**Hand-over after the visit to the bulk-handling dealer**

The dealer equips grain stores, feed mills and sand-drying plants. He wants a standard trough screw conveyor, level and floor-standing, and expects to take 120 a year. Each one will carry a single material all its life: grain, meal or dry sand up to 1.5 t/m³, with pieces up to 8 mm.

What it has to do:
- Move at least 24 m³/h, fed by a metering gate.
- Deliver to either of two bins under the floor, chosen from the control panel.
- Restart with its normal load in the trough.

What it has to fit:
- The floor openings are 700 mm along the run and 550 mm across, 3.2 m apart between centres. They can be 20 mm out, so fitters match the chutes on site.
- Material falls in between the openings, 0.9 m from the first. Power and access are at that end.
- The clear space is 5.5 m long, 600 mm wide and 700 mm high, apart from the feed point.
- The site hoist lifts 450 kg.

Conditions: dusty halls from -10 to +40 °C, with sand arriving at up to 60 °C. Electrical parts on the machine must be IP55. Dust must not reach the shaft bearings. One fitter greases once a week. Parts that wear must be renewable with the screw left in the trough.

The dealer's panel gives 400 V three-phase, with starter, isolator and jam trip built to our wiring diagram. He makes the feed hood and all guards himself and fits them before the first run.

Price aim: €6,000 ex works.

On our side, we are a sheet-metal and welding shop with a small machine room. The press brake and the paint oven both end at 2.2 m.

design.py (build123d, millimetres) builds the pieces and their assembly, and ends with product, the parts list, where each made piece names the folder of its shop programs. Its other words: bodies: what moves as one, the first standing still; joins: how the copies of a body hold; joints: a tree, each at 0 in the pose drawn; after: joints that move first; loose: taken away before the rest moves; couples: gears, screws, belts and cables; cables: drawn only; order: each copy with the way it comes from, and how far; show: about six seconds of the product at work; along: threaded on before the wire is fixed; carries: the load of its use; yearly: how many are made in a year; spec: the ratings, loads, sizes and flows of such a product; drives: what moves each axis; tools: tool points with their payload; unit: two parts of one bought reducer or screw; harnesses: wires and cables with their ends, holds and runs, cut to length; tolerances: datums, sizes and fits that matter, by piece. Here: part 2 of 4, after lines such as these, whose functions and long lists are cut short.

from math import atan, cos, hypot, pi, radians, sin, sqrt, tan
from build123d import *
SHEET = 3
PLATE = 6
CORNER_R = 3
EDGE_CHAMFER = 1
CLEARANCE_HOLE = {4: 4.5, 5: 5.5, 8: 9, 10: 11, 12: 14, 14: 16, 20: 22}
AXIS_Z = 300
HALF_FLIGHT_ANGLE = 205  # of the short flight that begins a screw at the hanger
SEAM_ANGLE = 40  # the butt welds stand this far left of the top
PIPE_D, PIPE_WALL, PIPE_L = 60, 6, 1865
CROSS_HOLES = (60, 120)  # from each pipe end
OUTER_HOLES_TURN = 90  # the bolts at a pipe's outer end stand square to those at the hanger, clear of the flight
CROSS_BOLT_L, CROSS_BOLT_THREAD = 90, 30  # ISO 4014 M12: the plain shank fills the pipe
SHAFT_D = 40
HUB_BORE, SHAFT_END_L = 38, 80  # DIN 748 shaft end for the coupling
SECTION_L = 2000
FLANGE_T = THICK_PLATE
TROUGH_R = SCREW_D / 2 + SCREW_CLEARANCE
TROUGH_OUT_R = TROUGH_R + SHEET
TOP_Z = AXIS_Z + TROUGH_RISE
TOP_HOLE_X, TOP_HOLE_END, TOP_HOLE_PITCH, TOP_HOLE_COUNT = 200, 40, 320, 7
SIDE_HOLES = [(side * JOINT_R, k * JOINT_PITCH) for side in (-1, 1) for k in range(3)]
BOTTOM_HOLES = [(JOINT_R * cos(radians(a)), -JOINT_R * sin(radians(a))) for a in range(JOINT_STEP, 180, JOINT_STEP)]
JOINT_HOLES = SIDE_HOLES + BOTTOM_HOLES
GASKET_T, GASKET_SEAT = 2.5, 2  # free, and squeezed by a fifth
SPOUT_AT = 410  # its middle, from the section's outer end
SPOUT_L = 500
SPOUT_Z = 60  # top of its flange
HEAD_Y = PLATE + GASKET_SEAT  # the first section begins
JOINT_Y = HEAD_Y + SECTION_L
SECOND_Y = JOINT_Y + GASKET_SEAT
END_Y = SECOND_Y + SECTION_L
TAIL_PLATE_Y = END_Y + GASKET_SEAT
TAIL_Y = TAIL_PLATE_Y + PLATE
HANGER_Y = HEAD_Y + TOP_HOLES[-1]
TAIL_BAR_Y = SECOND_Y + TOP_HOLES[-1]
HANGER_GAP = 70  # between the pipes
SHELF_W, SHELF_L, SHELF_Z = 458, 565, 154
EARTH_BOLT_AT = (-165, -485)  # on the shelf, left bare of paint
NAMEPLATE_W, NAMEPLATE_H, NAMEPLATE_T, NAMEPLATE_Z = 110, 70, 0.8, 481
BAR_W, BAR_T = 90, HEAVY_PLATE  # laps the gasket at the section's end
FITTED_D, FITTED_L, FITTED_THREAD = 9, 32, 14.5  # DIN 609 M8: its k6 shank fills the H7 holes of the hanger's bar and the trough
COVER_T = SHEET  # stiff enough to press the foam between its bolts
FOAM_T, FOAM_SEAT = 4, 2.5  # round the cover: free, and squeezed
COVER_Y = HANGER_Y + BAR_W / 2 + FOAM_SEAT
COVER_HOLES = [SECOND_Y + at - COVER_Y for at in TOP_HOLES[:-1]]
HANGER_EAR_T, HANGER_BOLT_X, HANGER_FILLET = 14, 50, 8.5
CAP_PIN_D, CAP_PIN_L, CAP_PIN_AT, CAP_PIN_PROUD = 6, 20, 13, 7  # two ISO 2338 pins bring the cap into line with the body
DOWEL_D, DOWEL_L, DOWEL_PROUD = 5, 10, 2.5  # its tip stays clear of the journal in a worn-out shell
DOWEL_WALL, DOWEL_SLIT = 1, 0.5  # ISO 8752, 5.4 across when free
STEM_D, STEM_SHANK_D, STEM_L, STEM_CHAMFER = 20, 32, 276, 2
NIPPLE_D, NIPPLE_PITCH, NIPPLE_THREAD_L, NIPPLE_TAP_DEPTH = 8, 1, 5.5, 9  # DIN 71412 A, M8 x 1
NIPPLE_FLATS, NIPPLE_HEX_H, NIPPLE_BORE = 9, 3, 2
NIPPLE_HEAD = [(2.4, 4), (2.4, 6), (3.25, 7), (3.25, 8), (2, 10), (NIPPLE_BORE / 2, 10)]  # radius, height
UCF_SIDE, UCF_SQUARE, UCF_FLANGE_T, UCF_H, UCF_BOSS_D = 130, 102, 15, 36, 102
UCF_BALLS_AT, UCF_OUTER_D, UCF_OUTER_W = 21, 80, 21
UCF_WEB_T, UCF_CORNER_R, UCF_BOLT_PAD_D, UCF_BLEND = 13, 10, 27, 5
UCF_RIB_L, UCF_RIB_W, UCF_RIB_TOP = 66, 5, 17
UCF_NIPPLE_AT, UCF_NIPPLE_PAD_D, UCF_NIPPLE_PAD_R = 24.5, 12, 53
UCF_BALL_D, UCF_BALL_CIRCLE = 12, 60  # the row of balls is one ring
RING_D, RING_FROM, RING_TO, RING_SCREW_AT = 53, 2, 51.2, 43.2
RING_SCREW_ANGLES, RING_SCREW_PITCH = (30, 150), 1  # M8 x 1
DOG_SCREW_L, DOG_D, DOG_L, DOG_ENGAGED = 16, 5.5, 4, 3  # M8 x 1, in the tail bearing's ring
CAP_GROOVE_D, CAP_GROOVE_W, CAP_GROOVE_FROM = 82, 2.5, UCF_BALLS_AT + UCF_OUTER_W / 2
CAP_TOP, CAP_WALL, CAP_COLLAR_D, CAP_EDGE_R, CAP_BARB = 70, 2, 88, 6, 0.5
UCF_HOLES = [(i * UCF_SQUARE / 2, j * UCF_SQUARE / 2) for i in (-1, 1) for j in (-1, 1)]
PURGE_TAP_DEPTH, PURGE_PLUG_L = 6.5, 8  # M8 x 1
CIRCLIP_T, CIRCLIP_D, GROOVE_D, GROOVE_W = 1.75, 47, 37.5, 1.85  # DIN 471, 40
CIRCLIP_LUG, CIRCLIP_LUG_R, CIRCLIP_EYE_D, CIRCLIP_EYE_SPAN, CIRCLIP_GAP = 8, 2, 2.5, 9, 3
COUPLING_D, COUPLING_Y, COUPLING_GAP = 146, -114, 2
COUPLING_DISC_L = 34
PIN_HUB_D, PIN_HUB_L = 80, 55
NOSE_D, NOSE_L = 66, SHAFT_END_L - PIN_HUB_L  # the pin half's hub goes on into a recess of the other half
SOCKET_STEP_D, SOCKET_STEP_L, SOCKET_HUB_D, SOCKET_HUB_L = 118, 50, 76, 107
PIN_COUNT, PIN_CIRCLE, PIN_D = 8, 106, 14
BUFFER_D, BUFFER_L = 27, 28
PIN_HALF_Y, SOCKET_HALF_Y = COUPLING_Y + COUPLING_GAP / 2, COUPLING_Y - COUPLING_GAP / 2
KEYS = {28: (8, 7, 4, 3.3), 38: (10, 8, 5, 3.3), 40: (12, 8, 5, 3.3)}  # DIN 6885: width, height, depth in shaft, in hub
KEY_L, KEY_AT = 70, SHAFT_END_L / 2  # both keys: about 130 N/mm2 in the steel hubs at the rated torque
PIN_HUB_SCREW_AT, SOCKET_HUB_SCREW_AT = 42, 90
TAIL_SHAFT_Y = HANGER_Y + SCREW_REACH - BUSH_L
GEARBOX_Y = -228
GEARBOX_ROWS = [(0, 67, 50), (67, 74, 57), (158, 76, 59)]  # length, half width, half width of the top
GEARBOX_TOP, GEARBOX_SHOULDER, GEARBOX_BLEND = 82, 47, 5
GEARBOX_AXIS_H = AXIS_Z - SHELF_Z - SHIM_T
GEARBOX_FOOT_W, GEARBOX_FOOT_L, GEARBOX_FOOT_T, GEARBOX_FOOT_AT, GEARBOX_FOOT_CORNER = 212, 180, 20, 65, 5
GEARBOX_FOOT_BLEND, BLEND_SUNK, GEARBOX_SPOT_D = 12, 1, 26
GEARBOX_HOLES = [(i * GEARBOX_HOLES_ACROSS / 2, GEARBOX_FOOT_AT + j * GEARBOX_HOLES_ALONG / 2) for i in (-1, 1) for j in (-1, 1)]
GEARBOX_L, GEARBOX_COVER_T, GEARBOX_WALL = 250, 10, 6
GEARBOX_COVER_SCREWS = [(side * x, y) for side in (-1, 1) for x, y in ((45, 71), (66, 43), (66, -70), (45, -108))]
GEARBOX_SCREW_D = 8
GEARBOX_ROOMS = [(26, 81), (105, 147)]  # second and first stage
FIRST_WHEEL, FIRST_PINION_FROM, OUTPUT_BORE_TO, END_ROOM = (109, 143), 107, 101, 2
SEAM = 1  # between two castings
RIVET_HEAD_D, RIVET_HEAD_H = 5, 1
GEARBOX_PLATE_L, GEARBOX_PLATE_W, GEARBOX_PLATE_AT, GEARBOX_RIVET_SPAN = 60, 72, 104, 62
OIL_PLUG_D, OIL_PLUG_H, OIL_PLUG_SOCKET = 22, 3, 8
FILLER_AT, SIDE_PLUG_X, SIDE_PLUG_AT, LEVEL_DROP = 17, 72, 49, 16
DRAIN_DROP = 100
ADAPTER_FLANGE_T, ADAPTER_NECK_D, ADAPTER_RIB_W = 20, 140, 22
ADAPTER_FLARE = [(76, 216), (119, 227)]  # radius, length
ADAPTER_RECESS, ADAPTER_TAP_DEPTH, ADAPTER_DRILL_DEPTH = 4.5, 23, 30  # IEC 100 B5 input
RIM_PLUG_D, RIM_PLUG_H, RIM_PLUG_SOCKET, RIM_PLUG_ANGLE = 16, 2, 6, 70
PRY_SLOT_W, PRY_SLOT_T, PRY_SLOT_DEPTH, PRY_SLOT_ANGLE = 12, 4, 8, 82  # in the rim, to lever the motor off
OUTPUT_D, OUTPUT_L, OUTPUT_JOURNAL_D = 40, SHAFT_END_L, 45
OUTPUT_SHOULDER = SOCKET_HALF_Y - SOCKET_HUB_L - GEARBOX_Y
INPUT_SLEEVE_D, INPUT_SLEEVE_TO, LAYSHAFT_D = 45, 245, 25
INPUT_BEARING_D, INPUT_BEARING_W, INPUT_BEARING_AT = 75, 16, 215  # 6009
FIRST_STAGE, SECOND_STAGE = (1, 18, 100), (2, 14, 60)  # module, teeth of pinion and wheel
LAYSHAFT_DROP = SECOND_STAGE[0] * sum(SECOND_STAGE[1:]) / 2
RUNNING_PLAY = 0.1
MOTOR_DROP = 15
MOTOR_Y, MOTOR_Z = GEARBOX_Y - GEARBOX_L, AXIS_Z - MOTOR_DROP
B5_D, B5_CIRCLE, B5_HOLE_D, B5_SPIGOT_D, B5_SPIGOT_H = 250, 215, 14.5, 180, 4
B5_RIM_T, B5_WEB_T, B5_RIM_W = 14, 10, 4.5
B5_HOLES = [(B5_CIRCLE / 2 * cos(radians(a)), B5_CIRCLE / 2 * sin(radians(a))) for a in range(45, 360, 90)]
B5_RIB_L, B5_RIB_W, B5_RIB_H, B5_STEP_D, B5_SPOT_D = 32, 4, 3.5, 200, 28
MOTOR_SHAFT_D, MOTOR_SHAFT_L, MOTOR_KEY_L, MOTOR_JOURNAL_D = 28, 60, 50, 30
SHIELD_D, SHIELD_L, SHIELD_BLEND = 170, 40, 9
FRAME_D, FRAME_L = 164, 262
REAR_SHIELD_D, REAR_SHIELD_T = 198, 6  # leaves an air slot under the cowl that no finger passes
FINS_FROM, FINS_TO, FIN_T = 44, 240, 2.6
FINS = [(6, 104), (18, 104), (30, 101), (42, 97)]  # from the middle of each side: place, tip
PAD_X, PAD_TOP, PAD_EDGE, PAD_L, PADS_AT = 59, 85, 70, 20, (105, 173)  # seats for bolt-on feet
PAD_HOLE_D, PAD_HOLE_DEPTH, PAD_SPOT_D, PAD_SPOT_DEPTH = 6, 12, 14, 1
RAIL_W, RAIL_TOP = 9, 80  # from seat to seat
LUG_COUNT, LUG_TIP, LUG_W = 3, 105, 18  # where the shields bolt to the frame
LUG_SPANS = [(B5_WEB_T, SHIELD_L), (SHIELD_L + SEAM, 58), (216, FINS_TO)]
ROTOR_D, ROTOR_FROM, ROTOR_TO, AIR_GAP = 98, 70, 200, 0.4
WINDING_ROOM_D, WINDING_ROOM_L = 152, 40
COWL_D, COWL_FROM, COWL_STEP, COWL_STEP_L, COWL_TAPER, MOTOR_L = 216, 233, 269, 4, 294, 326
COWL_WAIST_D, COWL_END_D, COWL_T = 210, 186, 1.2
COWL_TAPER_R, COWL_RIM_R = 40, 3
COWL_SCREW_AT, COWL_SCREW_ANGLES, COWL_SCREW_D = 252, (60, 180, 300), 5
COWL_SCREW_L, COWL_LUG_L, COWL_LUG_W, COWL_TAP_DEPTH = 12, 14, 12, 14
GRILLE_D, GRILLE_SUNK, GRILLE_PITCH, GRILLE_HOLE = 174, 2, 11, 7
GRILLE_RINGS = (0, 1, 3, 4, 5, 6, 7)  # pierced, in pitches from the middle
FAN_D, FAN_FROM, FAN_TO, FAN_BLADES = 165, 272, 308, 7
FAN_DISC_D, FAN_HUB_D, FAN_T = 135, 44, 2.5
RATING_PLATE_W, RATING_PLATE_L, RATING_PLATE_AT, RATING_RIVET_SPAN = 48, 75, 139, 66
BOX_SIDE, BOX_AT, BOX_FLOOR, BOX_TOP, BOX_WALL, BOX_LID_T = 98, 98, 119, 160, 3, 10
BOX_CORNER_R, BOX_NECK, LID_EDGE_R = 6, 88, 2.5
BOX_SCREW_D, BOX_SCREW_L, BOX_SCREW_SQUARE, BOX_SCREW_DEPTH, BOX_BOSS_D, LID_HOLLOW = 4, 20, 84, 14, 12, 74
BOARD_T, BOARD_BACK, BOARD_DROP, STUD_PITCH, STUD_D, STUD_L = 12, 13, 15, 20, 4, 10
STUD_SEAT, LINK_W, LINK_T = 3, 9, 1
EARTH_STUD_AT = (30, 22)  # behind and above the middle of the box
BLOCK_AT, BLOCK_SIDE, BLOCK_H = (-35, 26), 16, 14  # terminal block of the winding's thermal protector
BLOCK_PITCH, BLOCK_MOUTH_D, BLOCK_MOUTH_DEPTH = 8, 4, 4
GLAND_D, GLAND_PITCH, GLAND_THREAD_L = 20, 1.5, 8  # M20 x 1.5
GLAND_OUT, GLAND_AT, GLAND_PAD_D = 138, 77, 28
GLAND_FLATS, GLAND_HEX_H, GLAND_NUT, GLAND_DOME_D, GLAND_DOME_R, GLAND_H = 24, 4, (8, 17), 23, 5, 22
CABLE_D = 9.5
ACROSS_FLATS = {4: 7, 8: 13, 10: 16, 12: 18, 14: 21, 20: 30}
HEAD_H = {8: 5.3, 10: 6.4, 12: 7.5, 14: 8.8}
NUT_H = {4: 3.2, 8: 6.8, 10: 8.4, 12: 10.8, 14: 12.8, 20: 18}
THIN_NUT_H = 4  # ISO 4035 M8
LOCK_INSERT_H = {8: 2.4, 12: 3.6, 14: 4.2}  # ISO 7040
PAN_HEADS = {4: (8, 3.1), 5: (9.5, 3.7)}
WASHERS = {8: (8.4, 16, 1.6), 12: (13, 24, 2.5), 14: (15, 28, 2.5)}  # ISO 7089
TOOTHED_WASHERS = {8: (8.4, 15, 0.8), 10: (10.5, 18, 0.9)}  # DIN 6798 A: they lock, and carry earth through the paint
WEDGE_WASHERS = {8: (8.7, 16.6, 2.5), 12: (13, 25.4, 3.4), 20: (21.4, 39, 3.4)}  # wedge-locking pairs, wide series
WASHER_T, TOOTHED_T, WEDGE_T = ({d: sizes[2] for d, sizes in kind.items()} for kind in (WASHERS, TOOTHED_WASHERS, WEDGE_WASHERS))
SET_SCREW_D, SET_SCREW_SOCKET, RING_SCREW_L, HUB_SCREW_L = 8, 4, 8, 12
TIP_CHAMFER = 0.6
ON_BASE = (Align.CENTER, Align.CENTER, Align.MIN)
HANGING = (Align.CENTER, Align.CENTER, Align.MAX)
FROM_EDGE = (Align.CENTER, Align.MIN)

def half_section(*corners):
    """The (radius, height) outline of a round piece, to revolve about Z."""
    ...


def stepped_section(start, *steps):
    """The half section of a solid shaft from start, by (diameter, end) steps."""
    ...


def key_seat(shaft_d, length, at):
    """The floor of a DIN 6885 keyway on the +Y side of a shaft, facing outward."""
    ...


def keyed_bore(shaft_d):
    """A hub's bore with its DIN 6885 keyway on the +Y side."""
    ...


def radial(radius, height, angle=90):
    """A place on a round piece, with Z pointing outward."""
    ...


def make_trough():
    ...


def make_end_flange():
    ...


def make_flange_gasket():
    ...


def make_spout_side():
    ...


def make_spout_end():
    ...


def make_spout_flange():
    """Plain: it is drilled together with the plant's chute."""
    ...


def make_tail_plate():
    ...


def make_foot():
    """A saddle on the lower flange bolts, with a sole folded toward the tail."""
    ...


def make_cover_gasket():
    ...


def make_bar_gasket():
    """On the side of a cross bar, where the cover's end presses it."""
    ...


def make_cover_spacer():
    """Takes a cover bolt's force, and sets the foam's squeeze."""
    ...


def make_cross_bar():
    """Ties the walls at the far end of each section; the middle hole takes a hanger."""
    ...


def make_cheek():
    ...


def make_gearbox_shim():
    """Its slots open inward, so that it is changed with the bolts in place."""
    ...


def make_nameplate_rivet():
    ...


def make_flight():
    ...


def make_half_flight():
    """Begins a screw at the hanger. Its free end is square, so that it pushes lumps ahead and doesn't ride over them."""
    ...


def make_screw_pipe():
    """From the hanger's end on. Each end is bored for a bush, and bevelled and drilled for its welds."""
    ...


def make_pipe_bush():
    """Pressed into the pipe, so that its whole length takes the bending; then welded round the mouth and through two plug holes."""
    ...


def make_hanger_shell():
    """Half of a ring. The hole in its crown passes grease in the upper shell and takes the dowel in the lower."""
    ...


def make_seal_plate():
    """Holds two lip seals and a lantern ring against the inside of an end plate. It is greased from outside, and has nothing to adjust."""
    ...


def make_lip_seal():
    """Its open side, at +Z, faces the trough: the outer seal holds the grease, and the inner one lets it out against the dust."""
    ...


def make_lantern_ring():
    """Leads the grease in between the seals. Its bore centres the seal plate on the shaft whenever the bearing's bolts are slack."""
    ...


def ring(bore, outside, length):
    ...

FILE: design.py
def make_bearing_housing():
    """UCF 208: the iron housing with the insert's outer ring and seals."""
    with BuildPart() as housing:
        with BuildSketch():
            RectangleRounded(UCF_SIDE, UCF_SIDE, UCF_CORNER_R)
        extrude(amount=UCF_WEB_T)
        Cylinder(UCF_BOSS_D / 2, UCF_H, align=ON_BASE)
        fillet(housing.edges(Select.LAST).filter_by(GeomType.CIRCLE), UCF_BLEND)
        with Locations(*UCF_HOLES):
            Cylinder(UCF_BOLT_PAD_D / 2, UCF_FLANGE_T, align=ON_BASE)
        with BuildSketch():  # a rib along each edge
            with PolarLocations((UCF_SIDE - UCF_RIB_W) / 2, len(UCF_HOLES)):
                Rectangle(UCF_RIB_W, UCF_RIB_L)
        extrude(amount=UCF_RIB_TOP)
        Hole(UCF_OUTER_D / 2)
        with Locations((0, 0, UCF_BALLS_AT)):
            Cylinder(UCF_OUTER_D / 2, UCF_OUTER_W)
        Hole((RING_D + RUNNING_PLAY) / 2)
        with Locations((0, 0, CAP_GROOVE_FROM)):  # for an end cap
            Cylinder(CAP_GROOVE_D / 2, CAP_GROOVE_W, align=ON_BASE, mode=Mode.SUBTRACT)
        with Locations(radial(UCF_NIPPLE_PAD_R, UCF_NIPPLE_AT)):  # the nipple's pad, and the grease's way to the balls
            Cylinder(UCF_NIPPLE_PAD_D / 2, NIPPLE_TAP_DEPTH, align=HANGING)
            CounterBoreHole(NIPPLE_BORE / 2, NIPPLE_D / 2, NIPPLE_TAP_DEPTH, UCF_NIPPLE_PAD_R - UCF_BALL_CIRCLE / 2)
        with Locations((0, 0, UCF_BALLS_AT)):
            Torus(UCF_BALL_CIRCLE / 2, UCF_BALL_D / 2 + RUNNING_PLAY, mode=Mode.SUBTRACT)
        with Locations(*UCF_HOLES):
            Hole(CLEARANCE_HOLE[14] / 2)
    return housing.part


def make_bearing_ring():
    """UCF 208: the wide inner ring with its balls, tapped for two set screws."""
    with BuildPart() as inner:
        with BuildSketch(Plane.XY.offset(RING_FROM)):
            Circle(RING_D / 2)
            Circle(SHAFT_D / 2, mode=Mode.SUBTRACT)
        extrude(amount=RING_TO - RING_FROM)
        with Locations((0, 0, UCF_BALLS_AT)):
            Torus(UCF_BALL_CIRCLE / 2, UCF_BALL_D / 2)
        with Locations(*[radial(RING_D / 2, RING_SCREW_AT, angle) for angle in RING_SCREW_ANGLES]):
            Hole(SET_SCREW_D / 2, RING_SCREW_L)
    return inner.part


def make_bearing_cap():
    """Snaps into the tail bearing's housing, and keeps hands from the shaft's end."""
    skirt, catch = UCF_OUTER_D / 2, CAP_GROOVE_FROM + CAP_GROOVE_W
    mouth, collar = CAP_GROOVE_FROM + CAP_BARB, UCF_H + CAP_WALL
    section = half_section((0, CAP_TOP - CAP_WALL), (skirt - CAP_WALL, CAP_TOP - CAP_WALL), (skirt - CAP_WALL, mouth), (skirt - CAP_BARB, mouth),
                           (skirt + CAP_BARB, catch), (skirt, catch), (skirt, UCF_H), (CAP_COLLAR_D / 2, UCF_H), (CAP_COLLAR_D / 2, collar),
                           (skirt, collar), (skirt, CAP_TOP), (0, CAP_TOP))
    with BuildPart() as cap:
        revolve(section, Axis.Z)
        inner, outer = cap.edges().filter_by(GeomType.CIRCLE).sort_by(Axis.Z)[-2:]
        fillet(inner, CAP_EDGE_R - CAP_WALL)
        fillet(outer, CAP_EDGE_R)
    return cap.part


def make_circlip():
    with BuildPart() as clip:
        with BuildSketch():
            Circle(CIRCLIP_D / 2)
            with Locations((0, GROOVE_D / 2 + CIRCLIP_LUG_R)):
                RectangleRounded(2 * CIRCLIP_LUG, CIRCLIP_LUG, CIRCLIP_LUG_R)
                with GridLocations(CIRCLIP_EYE_SPAN, 0, 2, 1):
                    Circle(CIRCLIP_EYE_D / 2, mode=Mode.SUBTRACT)
            Circle(GROOVE_D / 2, mode=Mode.SUBTRACT)
            Rectangle(CIRCLIP_GAP, CIRCLIP_D, align=FROM_EDGE, mode=Mode.SUBTRACT)
        extrude(amount=CIRCLIP_T)
    return clip.part


def make_grease_nipple():
    section = half_section((NIPPLE_BORE / 2, -NIPPLE_THREAD_L), (NIPPLE_D / 2, -NIPPLE_THREAD_L), (NIPPLE_D / 2, NIPPLE_HEX_H), *NIPPLE_HEAD)
    with BuildPart() as nipple:
        revolve(section, Axis.Z)
        with BuildSketch():
            RegularPolygon(NIPPLE_FLATS / 2, 6, major_radius=False)
            Circle(NIPPLE_BORE / 2, mode=Mode.SUBTRACT)
        extrude(amount=NIPPLE_HEX_H)
    return nipple.part


# ======== Coupling; each half's origin is on the face toward the other

def make_coupling_pin_half():
    section, bore = stepped_section(-NOSE_L, (NOSE_D, 0), (COUPLING_D, COUPLING_DISC_L), (PIN_HUB_D, PIN_HUB_L)), keyed_bore(HUB_BORE)
    with BuildPart() as half:
        revolve(section, Axis.Z)
        chamfer(half.edges().filter_by(GeomType.CIRCLE), EDGE_CHAMFER)
        extrude(bore, amount=PIN_HUB_L, both=True, mode=Mode.SUBTRACT)
        with BuildSketch():
            with PolarLocations(PIN_CIRCLE / 2, PIN_COUNT):
                Circle(PIN_D / 2)
        extrude(amount=-COUPLING_GAP - BUFFER_L)
        with Locations(radial(PIN_HUB_D / 2, PIN_HUB_SCREW_AT)):
            Hole(SET_SCREW_D / 2, PIN_HUB_D / 2)
    return half.part


def make_coupling_socket_half():
    section = stepped_section(0, (COUPLING_D, COUPLING_DISC_L), (SOCKET_STEP_D, SOCKET_STEP_L), (SOCKET_HUB_D, SOCKET_HUB_L))
    bore = keyed_bore(OUTPUT_D)
    with BuildPart() as half:
        revolve(section, Axis.Z)
        chamfer(half.edges().filter_by(GeomType.CIRCLE), EDGE_CHAMFER)
        extrude(bore, amount=SOCKET_HUB_L, mode=Mode.SUBTRACT)
        Hole(NOSE_D / 2 + COUPLING_GAP, SOCKET_HUB_L - OUTPUT_L)
        with PolarLocations(PIN_CIRCLE / 2, PIN_COUNT):
            Hole(BUFFER_D / 2, BUFFER_L + COUPLING_GAP)
        with Locations(radial(SOCKET_HUB_D / 2, SOCKET_HUB_SCREW_AT)):
            Hole(SET_SCREW_D / 2, SOCKET_HUB_D / 2)
    return half.part


def make_coupling_buffer():
    return ring(PIN_D, BUFFER_D, BUFFER_L)


def parallel_key(shaft_d, length):
    width, height, _, _ = KEYS[shaft_d]
    with BuildPart() as key:
        with BuildSketch():
            SlotOverall(length, width)
        extrude(amount=height)
    return key.part


def make_drive_key():
    return parallel_key(HUB_BORE, KEY_L)


def make_output_key():
    return parallel_key(OUTPUT_D, KEY_L)


# ======== Gearbox; its gears are pitch cylinders

def gear_d(stage, which):
    """Of a stage's pinion (1) or wheel (2)."""
    return stage[0] * stage[which] - 2 * RUNNING_PLAY


def rating_plate(length, width, rivet_span):
    with BuildPart() as plate:
        with BuildSketch():
            RectangleRounded(length, width, CORNER_R / 2)
        extrude(amount=NAMEPLATE_T)
        with GridLocations(rivet_span, 0, 2, 1):
            Cylinder(RIVET_HEAD_D / 2, NAMEPLATE_T + RIVET_HEAD_H, align=ON_BASE)
        fillet(plate.edges().group_by(Axis.Z)[-1], RIVET_HEAD_H / 2)
    return plate.part


def gearbox_section(at, half, half_top, inset=0):
    bottom = GEARBOX_FOOT_T - GEARBOX_AXIS_H
    right = [(half - inset, bottom + inset), (half - inset, GEARBOX_SHOULDER), (half_top - inset, GEARBOX_TOP - inset)]
    with BuildSketch(Plane.XY.offset(at)) as section:
        Polygon(*right, *[(-x, y) for x, y in reversed(right)], align=None)
        fillet(section.vertices().filter_by(lambda corner: corner.Y > 0), GEARBOX_BLEND)
    return section.sketch


def foot_blend_section(at):
    """The cast radii from both walls into the foot plate."""
    (start, narrow, _), (end, wide, _) = GEARBOX_ROWS[:2] if at <= GEARBOX_ROWS[1][0] else GEARBOX_ROWS[1:]
    toe = narrow + (wide - narrow) * (at - start) / (end - start) + GEARBOX_FOOT_BLEND - BLEND_SUNK
    floor = GEARBOX_FOOT_T - GEARBOX_AXIS_H - BLEND_SUNK
    with BuildSketch(Plane.XY.offset(at)) as section:
        with Locations((0, floor - BLEND_SUNK)):
            Rectangle(2 * toe, GEARBOX_FOOT_BLEND, align=FROM_EDGE)
        with Locations(*[(side * toe, floor + GEARBOX_FOOT_BLEND) for side in (-1, 1)]):
            Circle(GEARBOX_FOOT_BLEND, mode=Mode.SUBTRACT)
    return section.sketch


def gearbox_adapter():
    """The cover of the housing, cast in one with the ribbed bell that takes the motor."""
    back, half, half_top = GEARBOX_ROWS[-1]
    cover, flange, recess = back + GEARBOX_COVER_T, GEARBOX_L - ADAPTER_FLANGE_T, GEARBOX_L - ADAPTER_RECESS
    seam, lid = gearbox_section(back, half, half_top, SEAM), gearbox_section(back + SEAM, half, half_top)
    to_input, rim = Pos(0, -MOTOR_DROP), B5_D / 2
    bell = to_input * half_section((0, cover), (ADAPTER_NECK_D / 2, cover), *ADAPTER_FLARE, (rim, flange), (rim, GEARBOX_L - EDGE_CHAMFER),
                                   (rim - EDGE_CHAMFER, GEARBOX_L), (B5_SPIGOT_D / 2, GEARBOX_L), (B5_SPIGOT_D / 2, recess), (0, recess))
    rim_plug = to_input * radial(rim, GEARBOX_L - ADAPTER_FLANGE_T / 2, RIM_PLUG_ANGLE)
    screw_head = hexagon(GEARBOX_SCREW_D, HEAD_H[GEARBOX_SCREW_D])
    with BuildPart() as adapter:
        extrude(seam, amount=SEAM)
        extrude(lid, amount=GEARBOX_COVER_T - SEAM)
        revolve(bell, Axis((0, -MOTOR_DROP, 0), (0, 0, 1)))
        with BuildSketch(Plane.YZ):  # ribs above and below the neck
            with Locations((-MOTOR_DROP, cover)):
                Rectangle(2 * (GEARBOX_TOP + MOTOR_DROP), flange - cover, align=FROM_EDGE)
        extrude(amount=ADAPTER_RIB_W / 2, both=True)
        with BuildSketch(Plane.XZ.offset(MOTOR_DROP)):  # and beside it
            Polygon((-half, cover), (half, cover), (B5_CIRCLE / 2, flange), (-B5_CIRCLE / 2, flange), align=None)
        extrude(amount=ADAPTER_RIB_W / 4, both=True)
        with Locations(*[(x, y, cover) for x, y in GEARBOX_COVER_SCREWS]):
            add(screw_head)
        with Locations(*[to_input * Pos(x, y, GEARBOX_L) for x, y in B5_HOLES]):
            Hole(12 / 2, ADAPTER_DRILL_DEPTH)  # M12
        with Locations(rim_plug):
            Cylinder(RIM_PLUG_D / 2, 2 * RIM_PLUG_H)
        with BuildSketch(Plane(rim_plug)):
            RegularPolygon(RIM_PLUG_SOCKET / 2, 6, major_radius=False)
        extrude(amount=RIM_PLUG_H, both=True, mode=Mode.SUBTRACT)
        with Locations(to_input * radial(rim, GEARBOX_L, PRY_SLOT_ANGLE)):
            Box(2 * PRY_SLOT_T, PRY_SLOT_W, 2 * PRY_SLOT_DEPTH, mode=Mode.SUBTRACT)
    return adapter.part


def make_gearbox_case():
    rows, adapter = [gearbox_section(*row) for row in GEARBOX_ROWS], gearbox_adapter()
    rooms = [(gearbox_section(start, *GEARBOX_ROWS[0][1:], GEARBOX_WALL), end - start) for start, end in GEARBOX_ROOMS]
    plate = rating_plate(GEARBOX_PLATE_W, GEARBOX_PLATE_L, GEARBOX_RIVET_SPAN)
    blend = [foot_blend_section(at) for at in (0, GEARBOX_ROWS[1][0], GEARBOX_FOOT_AT + GEARBOX_FOOT_L / 2)]
    filler = radial(GEARBOX_TOP, FILLER_AT)
    level = Pos(0, -LEVEL_DROP) * radial(SIDE_PLUG_X, SIDE_PLUG_AT, 0)
    drain = Pos(0, -DRAIN_DROP) * radial(SIDE_PLUG_X, SIDE_PLUG_AT, 180)
    with BuildPart() as case:
        loft(rows, ruled=True)
        add(adapter)
        with BuildSketch(Plane.XZ.offset(GEARBOX_AXIS_H)):  # foot plate
            with Locations((0, GEARBOX_FOOT_AT)):
                RectangleRounded(GEARBOX_FOOT_W, GEARBOX_FOOT_L, GEARBOX_FOOT_CORNER)
        extrude(amount=-GEARBOX_FOOT_T)
        loft(blend, ruled=True)
        with Locations(*[Pos(x, 0) * radial(GEARBOX_FOOT_T - GEARBOX_AXIS_H, at) for x, at in GEARBOX_HOLES]):
            Cylinder(GEARBOX_SPOT_D / 2, GEARBOX_FOOT_BLEND, align=ON_BASE, mode=Mode.SUBTRACT)
            Hole(CLEARANCE_HOLE[12] / 2, GEARBOX_FOOT_T)
        with Locations(radial(GEARBOX_TOP, GEARBOX_PLATE_AT) * Rot(0, 0, 90)):
            add(plate)
        with Locations(filler, level, drain):  # oil plugs
            Cylinder(OIL_PLUG_D / 2, 2 * OIL_PLUG_H)
        with BuildSketch(Plane(filler), Plane(level), Plane(drain)):
            RegularPolygon(OIL_PLUG_SOCKET / 2, 6, major_radius=False)
        extrude(amount=OIL_PLUG_H, mode=Mode.SUBTRACT)
        for room, length in rooms:
            extrude(room, amount=length, mode=Mode.SUBTRACT)
        with Locations((0, -LAYSHAFT_DROP, GEARBOX_ROOMS[1][0])):  # sump under the first wheel
            Cylinder(gear_d(FIRST_STAGE, 2) / 2 + GEARBOX_WALL, rooms[1][1], align=ON_BASE, mode=Mode.SUBTRACT)
        Cylinder((OUTPUT_JOURNAL_D + RUNNING_PLAY) / 2, OUTPUT_BORE_TO, align=ON_BASE, mode=Mode.SUBTRACT)
        with Locations((0, -LAYSHAFT_DROP, GEARBOX_WALL)):
            Cylinder((LAYSHAFT_D + RUNNING_PLAY) / 2, GEARBOX_ROWS[-1][0] - GEARBOX_WALL, align=ON_BASE, mode=Mode.SUBTRACT)
        with Locations((0, -MOTOR_DROP, INPUT_BEARING_AT)):
            Cylinder((INPUT_BEARING_D + RUNNING_PLAY) / 2, INPUT_BEARING_W + RUNNING_PLAY, mode=Mode.SUBTRACT)
        with Locations((0, -MOTOR_DROP, GEARBOX_L)):
            Hole((INPUT_SLEEVE_D + RUNNING_PLAY) / 2, GEARBOX_L - GEARBOX_ROOMS[1][1])
    return case.part


def make_gearbox_output():
    start, end = GEARBOX_ROOMS[0]
    section = stepped_section(-OUTPUT_SHOULDER - OUTPUT_L, (OUTPUT_D, -OUTPUT_SHOULDER), (OUTPUT_JOURNAL_D, start + RUNNING_PLAY),
                              (gear_d(SECOND_STAGE, 2), end - RUNNING_PLAY), (OUTPUT_JOURNAL_D, OUTPUT_BORE_TO - END_ROOM))
    keyway = key_seat(OUTPUT_D, KEY_L, -OUTPUT_SHOULDER - KEY_AT)
    with BuildPart() as shaft:
        revolve(section, Axis.Z)
        chamfer(shaft.edges().filter_by(GeomType.CIRCLE).sort_by(Axis.Z)[0], EDGE_CHAMFER)
        extrude(keyway, amount=OUTPUT_D, mode=Mode.SUBTRACT)
    return shaft.part


def make_gearbox_layshaft():
    (pinion_from, pinion_to), (wheel_from, wheel_to) = GEARBOX_ROOMS[0], FIRST_WHEEL
    section = stepped_section(GEARBOX_WALL + END_ROOM, (LAYSHAFT_D, pinion_from + RUNNING_PLAY),
                              (gear_d(SECOND_STAGE, 1), pinion_to - RUNNING_PLAY), (LAYSHAFT_D, wheel_from),
                              (gear_d(FIRST_STAGE, 2), wheel_to), (LAYSHAFT_D, GEARBOX_ROWS[-1][0] - END_ROOM))
    with BuildPart() as shaft:
        revolve(section, Axis.Z)
    return shaft.part


def make_gearbox_input():
    section = stepped_section(FIRST_PINION_FROM, (gear_d(FIRST_STAGE, 1), GEARBOX_ROOMS[1][1]), (INPUT_SLEEVE_D, INPUT_SLEEVE_TO))
    bore = Pos(0, 0, GEARBOX_L) * keyed_bore(MOTOR_SHAFT_D)
    with BuildPart() as sleeve:
        revolve(section, Axis.Z)
        with Locations((0, 0, INPUT_BEARING_AT)):
            Cylinder(INPUT_BEARING_D / 2, INPUT_BEARING_W)
        extrude(bore, amount=-MOTOR_SHAFT_L - END_ROOM, mode=Mode.SUBTRACT)
    return sleeve.part


# ======== Motor; its stator and bearings are one with the case

BOX_PLANE = Plane((0, 0, BOX_AT), x_dir=(0, 0, 1), z_dir=(-1, 0, 0))  # x toward the fan, y up, z out of the terminal box
GLAND_SEAT = Pos(-GLAND_OUT, 0) * radial(BOX_SIDE / 2 + BOX_WALL, GLAND_AT)
COWL_LUGS = [radial(COWL_D / 2 - COWL_T, COWL_SCREW_AT, angle) for angle in COWL_SCREW_ANGLES]


def motor_section():
    """Of the flange shield, the frame and the rear shield."""
    spigot, rim, shield, frame, rear = B5_SPIGOT_D / 2, B5_D / 2, SHIELD_D / 2, FRAME_D / 2, REAR_SHIELD_D / 2
    with BuildSketch(Plane.XZ) as section:
        Polygon((0, -B5_SPIGOT_H), (spigot, -B5_SPIGOT_H), (spigot, 0), (rim, 0), (rim, B5_RIM_T), (rim - B5_RIM_W, B5_RIM_T),
                (rim - B5_RIM_W, B5_WEB_T), (shield, B5_WEB_T), (shield, SHIELD_L), (frame, SHIELD_L),
                (frame, FRAME_L - REAR_SHIELD_T), (rear, FRAME_L - REAR_SHIELD_T), (rear, FRAME_L), (0, FRAME_L), align=None)
        chamfer(section.vertices().group_by(Axis.X)[-1], EDGE_CHAMFER)
        fillet(section.vertices().sort_by_distance((shield, B5_WEB_T))[0], SHIELD_BLEND)
    return section.sketch


def fin_bank():
    """The fins and rails of one side of the frame."""
    with BuildSketch() as bank:
        for x, tip in FINS:
            with Locations((-x, 0), (x, 0)):
                Rectangle(FIN_T, tip, align=FROM_EDGE)
        with Locations((-PAD_X, 0), (PAD_X, 0)):
            Rectangle(RAIL_W, RAIL_TOP, align=FROM_EDGE)
    return bank.sketch


def terminal_box():
    """Open, on its neck."""
    with BuildPart() as box:
        with BuildSketch(BOX_PLANE):
            RectangleRounded(BOX_NECK, BOX_NECK, CORNER_R)
        extrude(amount=BOX_FLOOR)
        with BuildSketch(BOX_PLANE.offset(BOX_FLOOR - BOX_WALL)):
            RectangleRounded(BOX_SIDE, BOX_SIDE, BOX_CORNER_R)
        extrude(amount=BOX_TOP - BOX_FLOOR + BOX_WALL)
        with BuildSketch(BOX_PLANE.offset(BOX_FLOOR)):
            Rectangle(BOX_SIDE - 2 * BOX_WALL, BOX_SIDE - 2 * BOX_WALL)
            with GridLocations(BOX_SCREW_SQUARE, BOX_SCREW_SQUARE, 2, 2):
                Circle(BOX_BOSS_D / 2, mode=Mode.SUBTRACT)
        extrude(amount=BOX_TOP - BOX_FLOOR, mode=Mode.SUBTRACT)
        with Locations(BOX_PLANE.offset(BOX_TOP)):
            with GridLocations(BOX_SCREW_SQUARE, BOX_SCREW_SQUARE, 2, 2):
                Hole(BOX_SCREW_D / 2, BOX_SCREW_DEPTH)
        with Locations(GLAND_SEAT):
            Cylinder(GLAND_PAD_D / 2, BOX_WALL, align=HANGING)
            Hole(GLAND_D / 2, 2 * BOX_WALL)
    return box.part


def make_motor_case():
    section, bank, box = motor_section(), fin_bank(), terminal_box()
    journal, last_fin = MOTOR_JOURNAL_D + RUNNING_PLAY, FINS[-1][0]
    room = stepped_section(-B5_SPIGOT_H, (journal, ROTOR_FROM - WINDING_ROOM_L), (WINDING_ROOM_D, ROTOR_FROM),
                           (ROTOR_D + 2 * AIR_GAP, ROTOR_TO), (WINDING_ROOM_D, ROTOR_TO + WINDING_ROOM_L), (journal, FRAME_L))
    seats = [radial(PAD_TOP, at, angle) for at in PADS_AT for angle in (0, 90, 270)]
    with BuildPart() as case:
        revolve(section, Axis.Z)
        with BuildSketch(Plane.XY.offset(FINS_FROM)):
            with PolarLocations(0, 4):
                add(bank)
            Circle(WINDING_ROOM_D / 2)
        extrude(amount=FINS_TO - FINS_FROM)
        with Locations(*seats):
            with GridLocations(0, PAD_EDGE + last_fin, 1, 2):
                Box(PAD_L, PAD_EDGE - last_fin, PAD_TOP - last_fin, align=HANGING)
            with GridLocations(0, 2 * PAD_X, 1, 2):
                CounterBoreHole(PAD_HOLE_D / 2, PAD_SPOT_D / 2, PAD_SPOT_DEPTH, PAD_HOLE_DEPTH)
        for start, end in LUG_SPANS:
            with BuildSketch(Plane.XY.offset(start)):
                with PolarLocations(LUG_TIP / 2, LUG_COUNT):
                    RectangleRounded(LUG_TIP, LUG_W, CORNER_R)
            extrude(amount=end - start)
        with BuildSketch(Plane.XY.offset(B5_WEB_T)):  # step and ribs behind the flange
            Circle(B5_STEP_D / 2)
            with Locations(*B5_HOLES):
                Circle(B5_SPOT_D / 2, mode=Mode.SUBTRACT)
            with PolarLocations(B5_CIRCLE / 2, len(B5_HOLES)):
                Rectangle(B5_RIB_L, B5_RIB_W)
        extrude(amount=B5_RIB_H)
        with BuildSketch(Plane.XY.offset(COWL_SCREW_AT)):  # lugs for the cowl
            with PolarLocations(COWL_D / 4, len(COWL_SCREW_ANGLES), COWL_SCREW_ANGLES[0]):
                Rectangle(COWL_D / 2, COWL_LUG_W)
            Circle(COWL_D / 2 - COWL_T, mode=Mode.INTERSECT)
        extrude(amount=COWL_LUG_L / 2, both=True)
        with Locations(*COWL_LUGS):
            Hole(COWL_SCREW_D / 2, COWL_TAP_DEPTH)
        add(box)
        with Locations(*B5_HOLES):
            Hole(B5_HOLE_D / 2, B5_WEB_T)
        revolve(room, Axis.Z, mode=Mode.SUBTRACT)
    return case.part


def make_motor_shaft():
    """With its cage rotor and its key."""
    section = stepped_section(-MOTOR_SHAFT_L, (MOTOR_SHAFT_D, 0), (MOTOR_JOURNAL_D, ROTOR_FROM), (ROTOR_D, ROTOR_TO),
                              (MOTOR_JOURNAL_D, FAN_TO))
    key = key_seat(MOTOR_SHAFT_D, MOTOR_KEY_L, -MOTOR_SHAFT_L / 2)
    with BuildPart() as shaft:
        revolve(section, Axis.Z)
        chamfer(shaft.edges().filter_by(GeomType.CIRCLE).sort_by(Axis.Z)[0], EDGE_CHAMFER)
        extrude(key, amount=KEYS[MOTOR_SHAFT_D][1])
    return shaft.part


def make_motor_fan():
    with BuildPart() as fan:
        with BuildSketch(Plane.XY.offset(FAN_FROM)):
            Circle(FAN_DISC_D / 2)
        extrude(amount=FAN_T)
        with BuildSketch(Plane.XY.offset(FAN_FROM)):
            Circle(FAN_HUB_D / 2)
            with PolarLocations(FAN_D / 4, FAN_BLADES):
                Rectangle(FAN_D / 2, FAN_T)
        extrude(amount=FAN_TO - FAN_FROM)
        Cylinder(MOTOR_JOURNAL_D / 2, FAN_TO, align=ON_BASE, mode=Mode.SUBTRACT)
    return fan.part


def cowl_section(inset):
    """A stepped cup, whose grille is sunk behind a rolled rim."""
    mouth, waist, end, grille = COWL_D / 2 - inset, COWL_WAIST_D / 2 - inset, COWL_END_D / 2 - inset, (GRILLE_D + inset) / 2
    step, rim = COWL_STEP - inset / 2, MOTOR_L - inset
    with BuildSketch(Plane.XZ) as section:
        Polygon((0, COWL_FROM), (mouth, COWL_FROM), (mouth, step), (waist, step + COWL_STEP_L), (waist, COWL_TAPER), (end, rim),
                (grille + GRILLE_SUNK, rim), (grille, rim - GRILLE_SUNK), (0, rim - GRILLE_SUNK), align=None)
        fillet(section.vertices().sort_by_distance((waist, COWL_TAPER))[0], COWL_TAPER_R - inset)
        fillet(section.vertices().sort_by_distance((end, rim))[0], COWL_RIM_R - inset)
    return section.sketch


def make_motor_cowl():
    outside, inside = cowl_section(0), cowl_section(COWL_T)
    rows = range(-GRILLE_RINGS[-1], GRILLE_RINGS[-1] + 1)
    grille = [(i * GRILLE_PITCH, j * GRILLE_PITCH) for i in rows for j in rows if round(hypot(i, j)) in GRILLE_RINGS]
    with BuildPart() as cowl:
        revolve(outside, Axis.Z)
        revolve(inside, Axis.Z, mode=Mode.SUBTRACT)
        with Locations(*COWL_LUGS):
            Hole(CLEARANCE_HOLE[COWL_SCREW_D] / 2, 2 * COWL_T)
        with BuildSketch(Plane.XY.offset(MOTOR_L - GRILLE_SUNK)):
            with Locations(*grille):
                Rectangle(GRILLE_HOLE, GRILLE_HOLE)
        extrude(amount=-COWL_T, mode=Mode.SUBTRACT)
    return cowl.part


def make_motor_plate():
    return rating_plate(RATING_PLATE_L, RATING_PLATE_W, RATING_RIVET_SPAN)


def make_terminal_lid():
    with BuildPart() as lid:
        with BuildSketch():
            RectangleRounded(BOX_SIDE, BOX_SIDE, BOX_CORNER_R)
        extrude(amount=BOX_LID_T - GASKET_SEAT)
        fillet(lid.edges().group_by(Axis.Z)[-1], LID_EDGE_R)
        Box(LID_HOLLOW, LID_HOLLOW, BOX_LID_T - GASKET_SEAT - BOX_WALL, align=ON_BASE, mode=Mode.SUBTRACT)
        with GridLocations(BOX_SCREW_SQUARE, BOX_SCREW_SQUARE, 2, 2):
            Hole(CLEARANCE_HOLE[BOX_SCREW_D] / 2)
    return lid.part


def make_terminal_gasket():
    with BuildPart() as gasket:
        with BuildSketch():
            RectangleRounded(BOX_SIDE, BOX_SIDE, BOX_CORNER_R)
            Rectangle(LID_HOLLOW, LID_HOLLOW, mode=Mode.SUBTRACT)
            with GridLocations(BOX_SCREW_SQUARE, BOX_SCREW_SQUARE, 2, 2):
                Circle(CLEARANCE_HOLE[BOX_SCREW_D] / 2, mode=Mode.SUBTRACT)
        extrude(amount=GASKET_T)
    return gasket.part


def make_terminal_board():
    with BuildPart() as board:
        with BuildSketch():
            RectangleRounded(3 * STUD_PITCH, 2 * STUD_PITCH, CORNER_R)
        extrude(amount=BOARD_T)
    return board.part


def make_protector_block():
    """Two screw terminals: the wires enter from +Y, the screwdriver from above."""
    with BuildPart() as block:
        Box(BLOCK_SIDE, BLOCK_SIDE, BLOCK_H, align=ON_BASE)
        with GridLocations(BLOCK_PITCH, 0, 2, 1):
            with Locations(radial(BLOCK_SIDE / 2, BLOCK_H / 2), along(BLOCK_H)):
                Hole(BLOCK_MOUTH_D / 2, BLOCK_MOUTH_DEPTH)
    return block.part


def make_terminal_stud():
    """An M4 stud over the nut on which a ring terminal lies."""
    with BuildPart() as stud:
        with BuildSketch():
            RegularPolygon(ACROSS_FLATS[STUD_D] / 2, 6, major_radius=False)
        extrude(amount=STUD_SEAT)
        Cylinder(STUD_D / 2, STUD_L, align=ON_BASE)
    return stud.part


def make_star_link():
    """Joins W2, U2 and V2 for 400 V."""
    with BuildPart() as link:
        with BuildSketch():
            SlotCenterToCenter(2 * STUD_PITCH, LINK_W)
            with GridLocations(STUD_PITCH, 0, 3, 1):
                Circle(STUD_D / 2, mode=Mode.SUBTRACT)
        extrude(amount=LINK_T)
    return link.part


def make_cable_gland():
    nut_from, nut_to = GLAND_NUT
    section = stepped_section(-GLAND_THREAD_L, (GLAND_D, nut_from), (GLAND_DOME_D, GLAND_H))
    with BuildPart() as gland:
        revolve(section, Axis.Z)
        fillet(gland.edges().filter_by(GeomType.CIRCLE).sort_by(Axis.Z)[-1], GLAND_DOME_R)
        for start, end in ((0, GLAND_HEX_H), (nut_from, nut_to)):
            with BuildSketch(Plane.XY.offset(start)):
                RegularPolygon(GLAND_FLATS / 2, 6, major_radius=False)
            extrude(amount=end - start)
        Hole(CABLE_D / 2)
    return gland.part

# ======== Fasteners

def hexagon(d, height):
    """For the thread d, standing on z = 0, its corners chamfered at 30 degrees."""
    flats = ACROSS_FLATS[d] / 2
    face, past_corners = 0.95 * flats, 1.2 * flats
    bevel = (past_corners - face) * tan(radians(30))
    section = half_section((0, 0), (face, 0), (past_corners, bevel), (past_corners, height - bevel), (face, height), (0, height))
    with BuildPart() as part:
        with BuildSketch():
            RegularPolygon(flats, 6, major_radius=False)
        extrude(amount=height)
        revolve(section, Axis.Z, mode=Mode.INTERSECT)
    return part.part


def make_bolt(d, length):
    head = hexagon(d, HEAD_H[d])
    with BuildPart() as bolt:
        Cylinder(d / 2, length, align=HANGING)
        chamfer(bolt.edges().sort_by(Axis.Z)[0], TIP_CHAMFER)
        add(head)
    return bolt.part


def make_nut(d, insert=0):
    blank = hexagon(d, NUT_H[d])
    with BuildPart() as nut:
        add(blank)
        if insert:
            with Locations((0, 0, NUT_H[d])):
                Cone(0.47 * ACROSS_FLATS[d], 0.4 * ACROSS_FLATS[d], insert, align=ON_BASE)
        Hole(d / 2)
    return nut.part


def make_dog_nut():
    blank = hexagon(SET_SCREW_D, THIN_NUT_H)
    with BuildPart() as nut:
        add(blank)
        Hole(SET_SCREW_D / 2)
    return nut.part


def make_washer(d, kind=WASHERS):
    return ring(*kind[d])  # a lock washer's teeth and cams are left off


def make_set_screw(length, dog=0):
    with BuildPart() as screw:
        Cylinder(SET_SCREW_D / 2, length - dog, align=HANGING)
        chamfer(screw.edges().sort_by(Axis.Z)[0], TIP_CHAMFER)
        if dog:
            Cylinder(DOG_D / 2, length, align=HANGING)
        with BuildSketch():
            RegularPolygon(SET_SCREW_SOCKET / 2, 6, major_radius=False)
        extrude(amount=-SET_SCREW_SOCKET, mode=Mode.SUBTRACT)
    return screw.part


def make_pan_screw(d, length):
    """ISO 7045."""
    head_d, head_h = PAN_HEADS[d]
    section = stepped_section(-length, (d, 0), (head_d, head_h))
    with BuildPart() as screw:
        revolve(section, Axis.Z)
        fillet(screw.edges().filter_by(GeomType.CIRCLE).sort_by(Axis.Z)[-1], head_h / 2)
        with BuildSketch(Plane.XY.offset(head_h)):  # cross recess
            Rectangle(d, d / 4)
            Rectangle(d / 4, d)
        extrude(amount=-head_h / 2, mode=Mode.SUBTRACT)
    return screw.part


def make_fitted_bolt():
    blank = make_bolt(8, FITTED_L)
    with BuildPart() as bolt:
        Cylinder(FITTED_D / 2, FITTED_L - FITTED_THREAD, align=HANGING)
        chamfer(bolt.edges().sort_by(Axis.Z)[0], TIP_CHAMFER / 2)
        add(blank)
    return bolt.part


def make_cap_pin():
    with BuildPart() as pin:
        Cylinder(CAP_PIN_D / 2, CAP_PIN_L, align=ON_BASE)
        chamfer(pin.edges().filter_by(GeomType.CIRCLE), TIP_CHAMFER)
    return pin.part


def make_shell_dowel():
    """A slotted spring pin that keeps the shells from turning."""
    with BuildPart() as dowel:
        Cylinder(DOWEL_D / 2, DOWEL_L, align=ON_BASE)
        chamfer(dowel.edges().filter_by(GeomType.CIRCLE), TIP_CHAMFER)
        with BuildSketch():
            Circle(DOWEL_D / 2 - DOWEL_WALL)
            Rectangle(DOWEL_SLIT, DOWEL_D, align=FROM_EDGE)
        extrude(amount=DOWEL_L, mode=Mode.SUBTRACT)
    return dowel.part


# ======== Places

def to_tail(y, x=0, up=0):
    """At station y, x beside and up above the screw's axis: the piece's Z points to the tail, its Y up."""
    return Location(Plane((x, y, AXIS_Z + up), x_dir=(-1, 0, 0), z_dir=(0, 1, 0)))


def to_motor(y, x=0, up=0):
    """The same, with the piece's Z toward the motor."""
    return Location(Plane((x, y, AXIS_Z + up), x_dir=(1, 0, 0), z_dir=(0, -1, 0)))


def upright(x, y, z):
    """A plate that stands along the conveyor: its X toward the motor, its thickness toward -x."""
    return Location(Plane((x, y, z), x_dir=(0, -1, 0), z_dir=(-1, 0, 0)))


def along(distance):
    return Pos(0, 0, distance)


FLIP = Rot(180, 0, 0)
SQUEEZED, FOAM_SQUEEZED = along((GASKET_SEAT - GASKET_T) / 2), along((FOAM_SEAT - FOAM_T) / 2)  # a gasket is drawn free, centred on its seat
SECTIONS = [Pos(0, HEAD_Y), Pos(0, END_Y) * Rot(0, 0, 180)]  # the second is the first, turned end for end
# Each screw starts at the hanger, and their first flights begin half a turn apart. Angles are anticlockwise from the right, seen from the motor
TIP_ANGLE = 90 + SEAM_ANGLE + HALF_FLIGHT_ANGLE - 360
KEY_ANGLE = TIP_ANGLE + 180
SCREWS = [to_motor(HANGER_Y - HANGER_GAP / 2) * Rot(0, 0, TIP_ANGLE), to_tail(HANGER_Y + HANGER_GAP / 2) * Rot(0, 0, -TIP_ANGLE)]
PIPE_MOUTHS = [along(0), along(PIPE_L) * Rot(0, 0, OUTER_HOLES_TURN) * FLIP]  # Z points into the pipe, X along the cross bolts
PIPE_ENDS = [SCREWS[0] * mouth for mouth in reversed(PIPE_MOUTHS)] + [SCREWS[1] * mouth for mouth in PIPE_MOUTHS]
BEARINGS = [to_motor(0), to_tail(TAIL_Y)]  # on the outer faces of the end plates
SEALS = [to_tail(PLATE), to_motor(TAIL_PLATE_Y)]  # on their inner faces
TAIL_SHAFT = to_tail(TAIL_SHAFT_Y) * Rot(0, 0, 90 - KEY_ANGLE)
BEARING_RINGS = [BEARINGS[0], TAIL_SHAFT * along(TAIL_Y - TAIL_SHAFT_Y) * Rot(0, 0, 90 - RING_SCREW_ANGLES[1])]
HANGER = to_tail(HANGER_Y)
GEARBOX = to_motor(GEARBOX_Y)
MOTOR = to_motor(MOTOR_Y, up=-MOTOR_DROP)
TERMINAL_BOX = MOTOR * Location(BOX_PLANE)
BOARD = TERMINAL_BOX * Pos(BOARD_BACK, -BOARD_DROP, BOX_FLOOR)
STUDS = [BOARD * Pos(k * STUD_PITCH, row * STUD_PITCH / 2, BOARD_T) for row in (1, -1) for k in (-1, 0, 1)]
STUDS += [TERMINAL_BOX * Pos(*EARTH_STUD_AT, BOX_FLOOR),  # earth, inside and outside the box
          MOTOR * Pos(-GLAND_OUT, -BOARD_DROP, BOX_AT - BOX_SIDE / 2) * FLIP]
BLOCK = TERMINAL_BOX * Pos(*BLOCK_AT, BOX_FLOOR) * Rot(0, 0, 180)  # a screwdriver reaches it over the cheek
EARTH_BOLT = Pos(*EARTH_BOLT_AT, SHELF_Z)
EARTH_RING = EARTH_BOLT * along(NUT_H[8] + WASHER_T[8])  # the bond's terminal lies between two washers
GLAND = MOTOR * GLAND_SEAT
PIN_HALF = to_tail(PIN_HALF_Y) * Rot(0, 0, 90 - KEY_ANGLE)
SOCKET_HALF = to_motor(SOCKET_HALF_Y) * Rot(0, 0, KEY_ANGLE - 90)
DRIVE_SHAFT = PIN_HALF * along(-NOSE_L)
DRIVE_KEY = DRIVE_SHAFT * radial(HUB_BORE / 2 - KEYS[HUB_BORE][2], KEY_AT)
OUTPUT_KEY = SOCKET_HALF * radial(OUTPUT_D / 2 - KEYS[OUTPUT_D][2], SOCKET_HUB_L - KEY_AT)
CROSS_BOLTS = [end * radial(PIPE_D / 2, at, angle) for end, angle in zip(PIPE_ENDS, (0, 180, 0, 0)) for at in CROSS_HOLES]
# The housing's bolts as (seat of the head, seat of the nut); each seat has a toothed washer, except under the fitted bolts' heads
FLANGE_BOLTS = [(to_motor(front, x, up), to_tail(back, x, up))
                for front, back, holes in ((0, HEAD_Y + FLANGE_T, JOINT_HOLES), (JOINT_Y - FLANGE_T, SECOND_Y + FLANGE_T, SIDE_HOLES),
                                           (END_Y - FLANGE_T, TAIL_Y, SIDE_HOLES))
                for x, up in holes]
FOOT_BOLTS = [(to_motor(joint - FLANGE_T - PLATE, x, up), to_tail(back, x, up))
              for joint, back in ((JOINT_Y, SECOND_Y + FLANGE_T), (END_Y, TAIL_Y)) for x, up in BOTTOM_HOLES]
FITTED_BOLTS, TOP_BOLTS = ([(Pos(x, y, TOP_Z + BAR_T), Pos(x, y, TOP_Z - SHEET) * FLIP) for x in (-TOP_HOLE_X, TOP_HOLE_X)]
                           for y in (HANGER_Y, TAIL_BAR_Y))
COVER_SPACERS = [Pos(x, COVER_Y + at, TOP_Z) for x in (-TOP_HOLE_X, TOP_HOLE_X) for at in COVER_HOLES]
COVER_BOLTS = [(place * along(FOAM_SEAT + COVER_T), place * along(-SHEET) * FLIP) for place in COVER_SPACERS]
HANGER_BOLTS = [Pos(side * HANGER_BOLT_X, HANGER_Y, AXIS_Z + HANGER_EAR_T) for side in (-1, 1)]
GEARBOX_BOLTS = [Pos(x, GEARBOX_Y - at, SHELF_Z) for x, at in GEARBOX_HOLES]


if __name__ == "__main__":
    trough, end_flange, flange_gasket = make_trough(), make_end_flange(), make_flange_gasket()
    spout_side, spout_end, spout_flange = make_spout_side(), make_spout_end(), make_spout_flange()
    foot, cheek, cross_bar, cover_gasket = make_foot(), make_cheek(), make_cross_bar(), make_cover_gasket()
    screw_pipe, pipe_bush, flight, half_flight = make_screw_pipe(), make_pipe_bush(), make_flight(), make_half_flight()
    hanger_shell, seal_plate, lip_seal, lantern_ring = make_hanger_shell(), make_seal_plate(), make_lip_seal(), make_lantern_ring()
    bearing_housing, bearing_ring, circlip = make_bearing_housing(), make_bearing_ring(), make_circlip()
    grease_nipple, coupling_buffer, gearbox_shim = make_grease_nipple(), make_coupling_buffer(), make_gearbox_shim()
    terminal_stud, bar_gasket, cover_spacer = make_terminal_stud(), make_bar_gasket(), make_cover_spacer()
    fitted_bolt, purge_plug, cap_pin, nameplate_rivet = make_fitted_bolt(), make_set_screw(PURGE_PLUG_L), make_cap_pin(), make_nameplate_rivet()
    lid_screw, cowl_screw = make_pan_screw(BOX_SCREW_D, BOX_SCREW_L), make_pan_screw(COWL_SCREW_D, COWL_SCREW_L)
    ring_screw, hub_screw = make_set_screw(RING_SCREW_L), make_set_screw(HUB_SCREW_L)
    cover_bolt, top_bolt, hanger_bolt = make_bolt(8, 20), make_bolt(8, 30), make_bolt(8, 30)
    flange_bolt, foot_bolt, bearing_bolt = make_bolt(10, 30), make_bolt(10, 40), make_bolt(14, 70)
    cross_bolt, gearbox_bolt, motor_bolt = make_bolt(12, CROSS_BOLT_L), make_bolt(12, 55), make_bolt(12, 30)
    lock_nut = {d: make_nut(d, insert) for d, insert in LOCK_INSERT_H.items()}
    nut = {d: make_nut(d) for d in (STUD_D, 8, 10, STEM_D)}
    washer, toothed, wedge = ({d: make_washer(d, kind) for d in kind} for kind in (WASHERS, TOOTHED_WASHERS, WEDGE_WASHERS))

    assembly = Compound(children=[
        *[s * to_tail(FLANGE_T) * trough for s in SECTIONS],  # Trough
        *[s * to_tail(y) * end_flange for s in SECTIONS for y in (0, SECTION_L - FLANGE_T)],  # End flange
        *[s * upright(x, SPOUT_AT, SPOUT_Z) * spout_side for s in SECTIONS for x in (-TROUGH_R, TROUGH_OUT_R)],  # Spout side
        *[s * to_tail(SPOUT_AT + y) * spout_end for s in SECTIONS for y in (-SPOUT_L / 2 - SHEET, SPOUT_L / 2)],  # Spout end
        *[s * Pos(0, SPOUT_AT, SPOUT_Z - PLATE) * spout_flange for s in SECTIONS],  # Spout flange
        *[to_tail(y) * SQUEEZED * flange_gasket for y in (PLATE, JOINT_Y, END_Y)],  # Flange gasket
        *[to_tail(y - FLANGE_T - PLATE) * foot for y in (JOINT_Y, END_Y)],  # Foot
        to_motor(TAIL_Y) * make_tail_plate(),  # Tail plate-1
        *[head * along(TOOTHED_T[10]) * flange_bolt for head, _ in FLANGE_BOLTS],  # Flange bolt
        *[seat * toothed[10] for seats in FLANGE_BOLTS for seat in seats],  # Flange washer
        *[back * along(TOOTHED_T[10]) * nut[10] for _, back in FLANGE_BOLTS],  # Flange nut
        *[head * along(TOOTHED_T[10]) * foot_bolt for head, _ in FOOT_BOLTS],  # Foot bolt
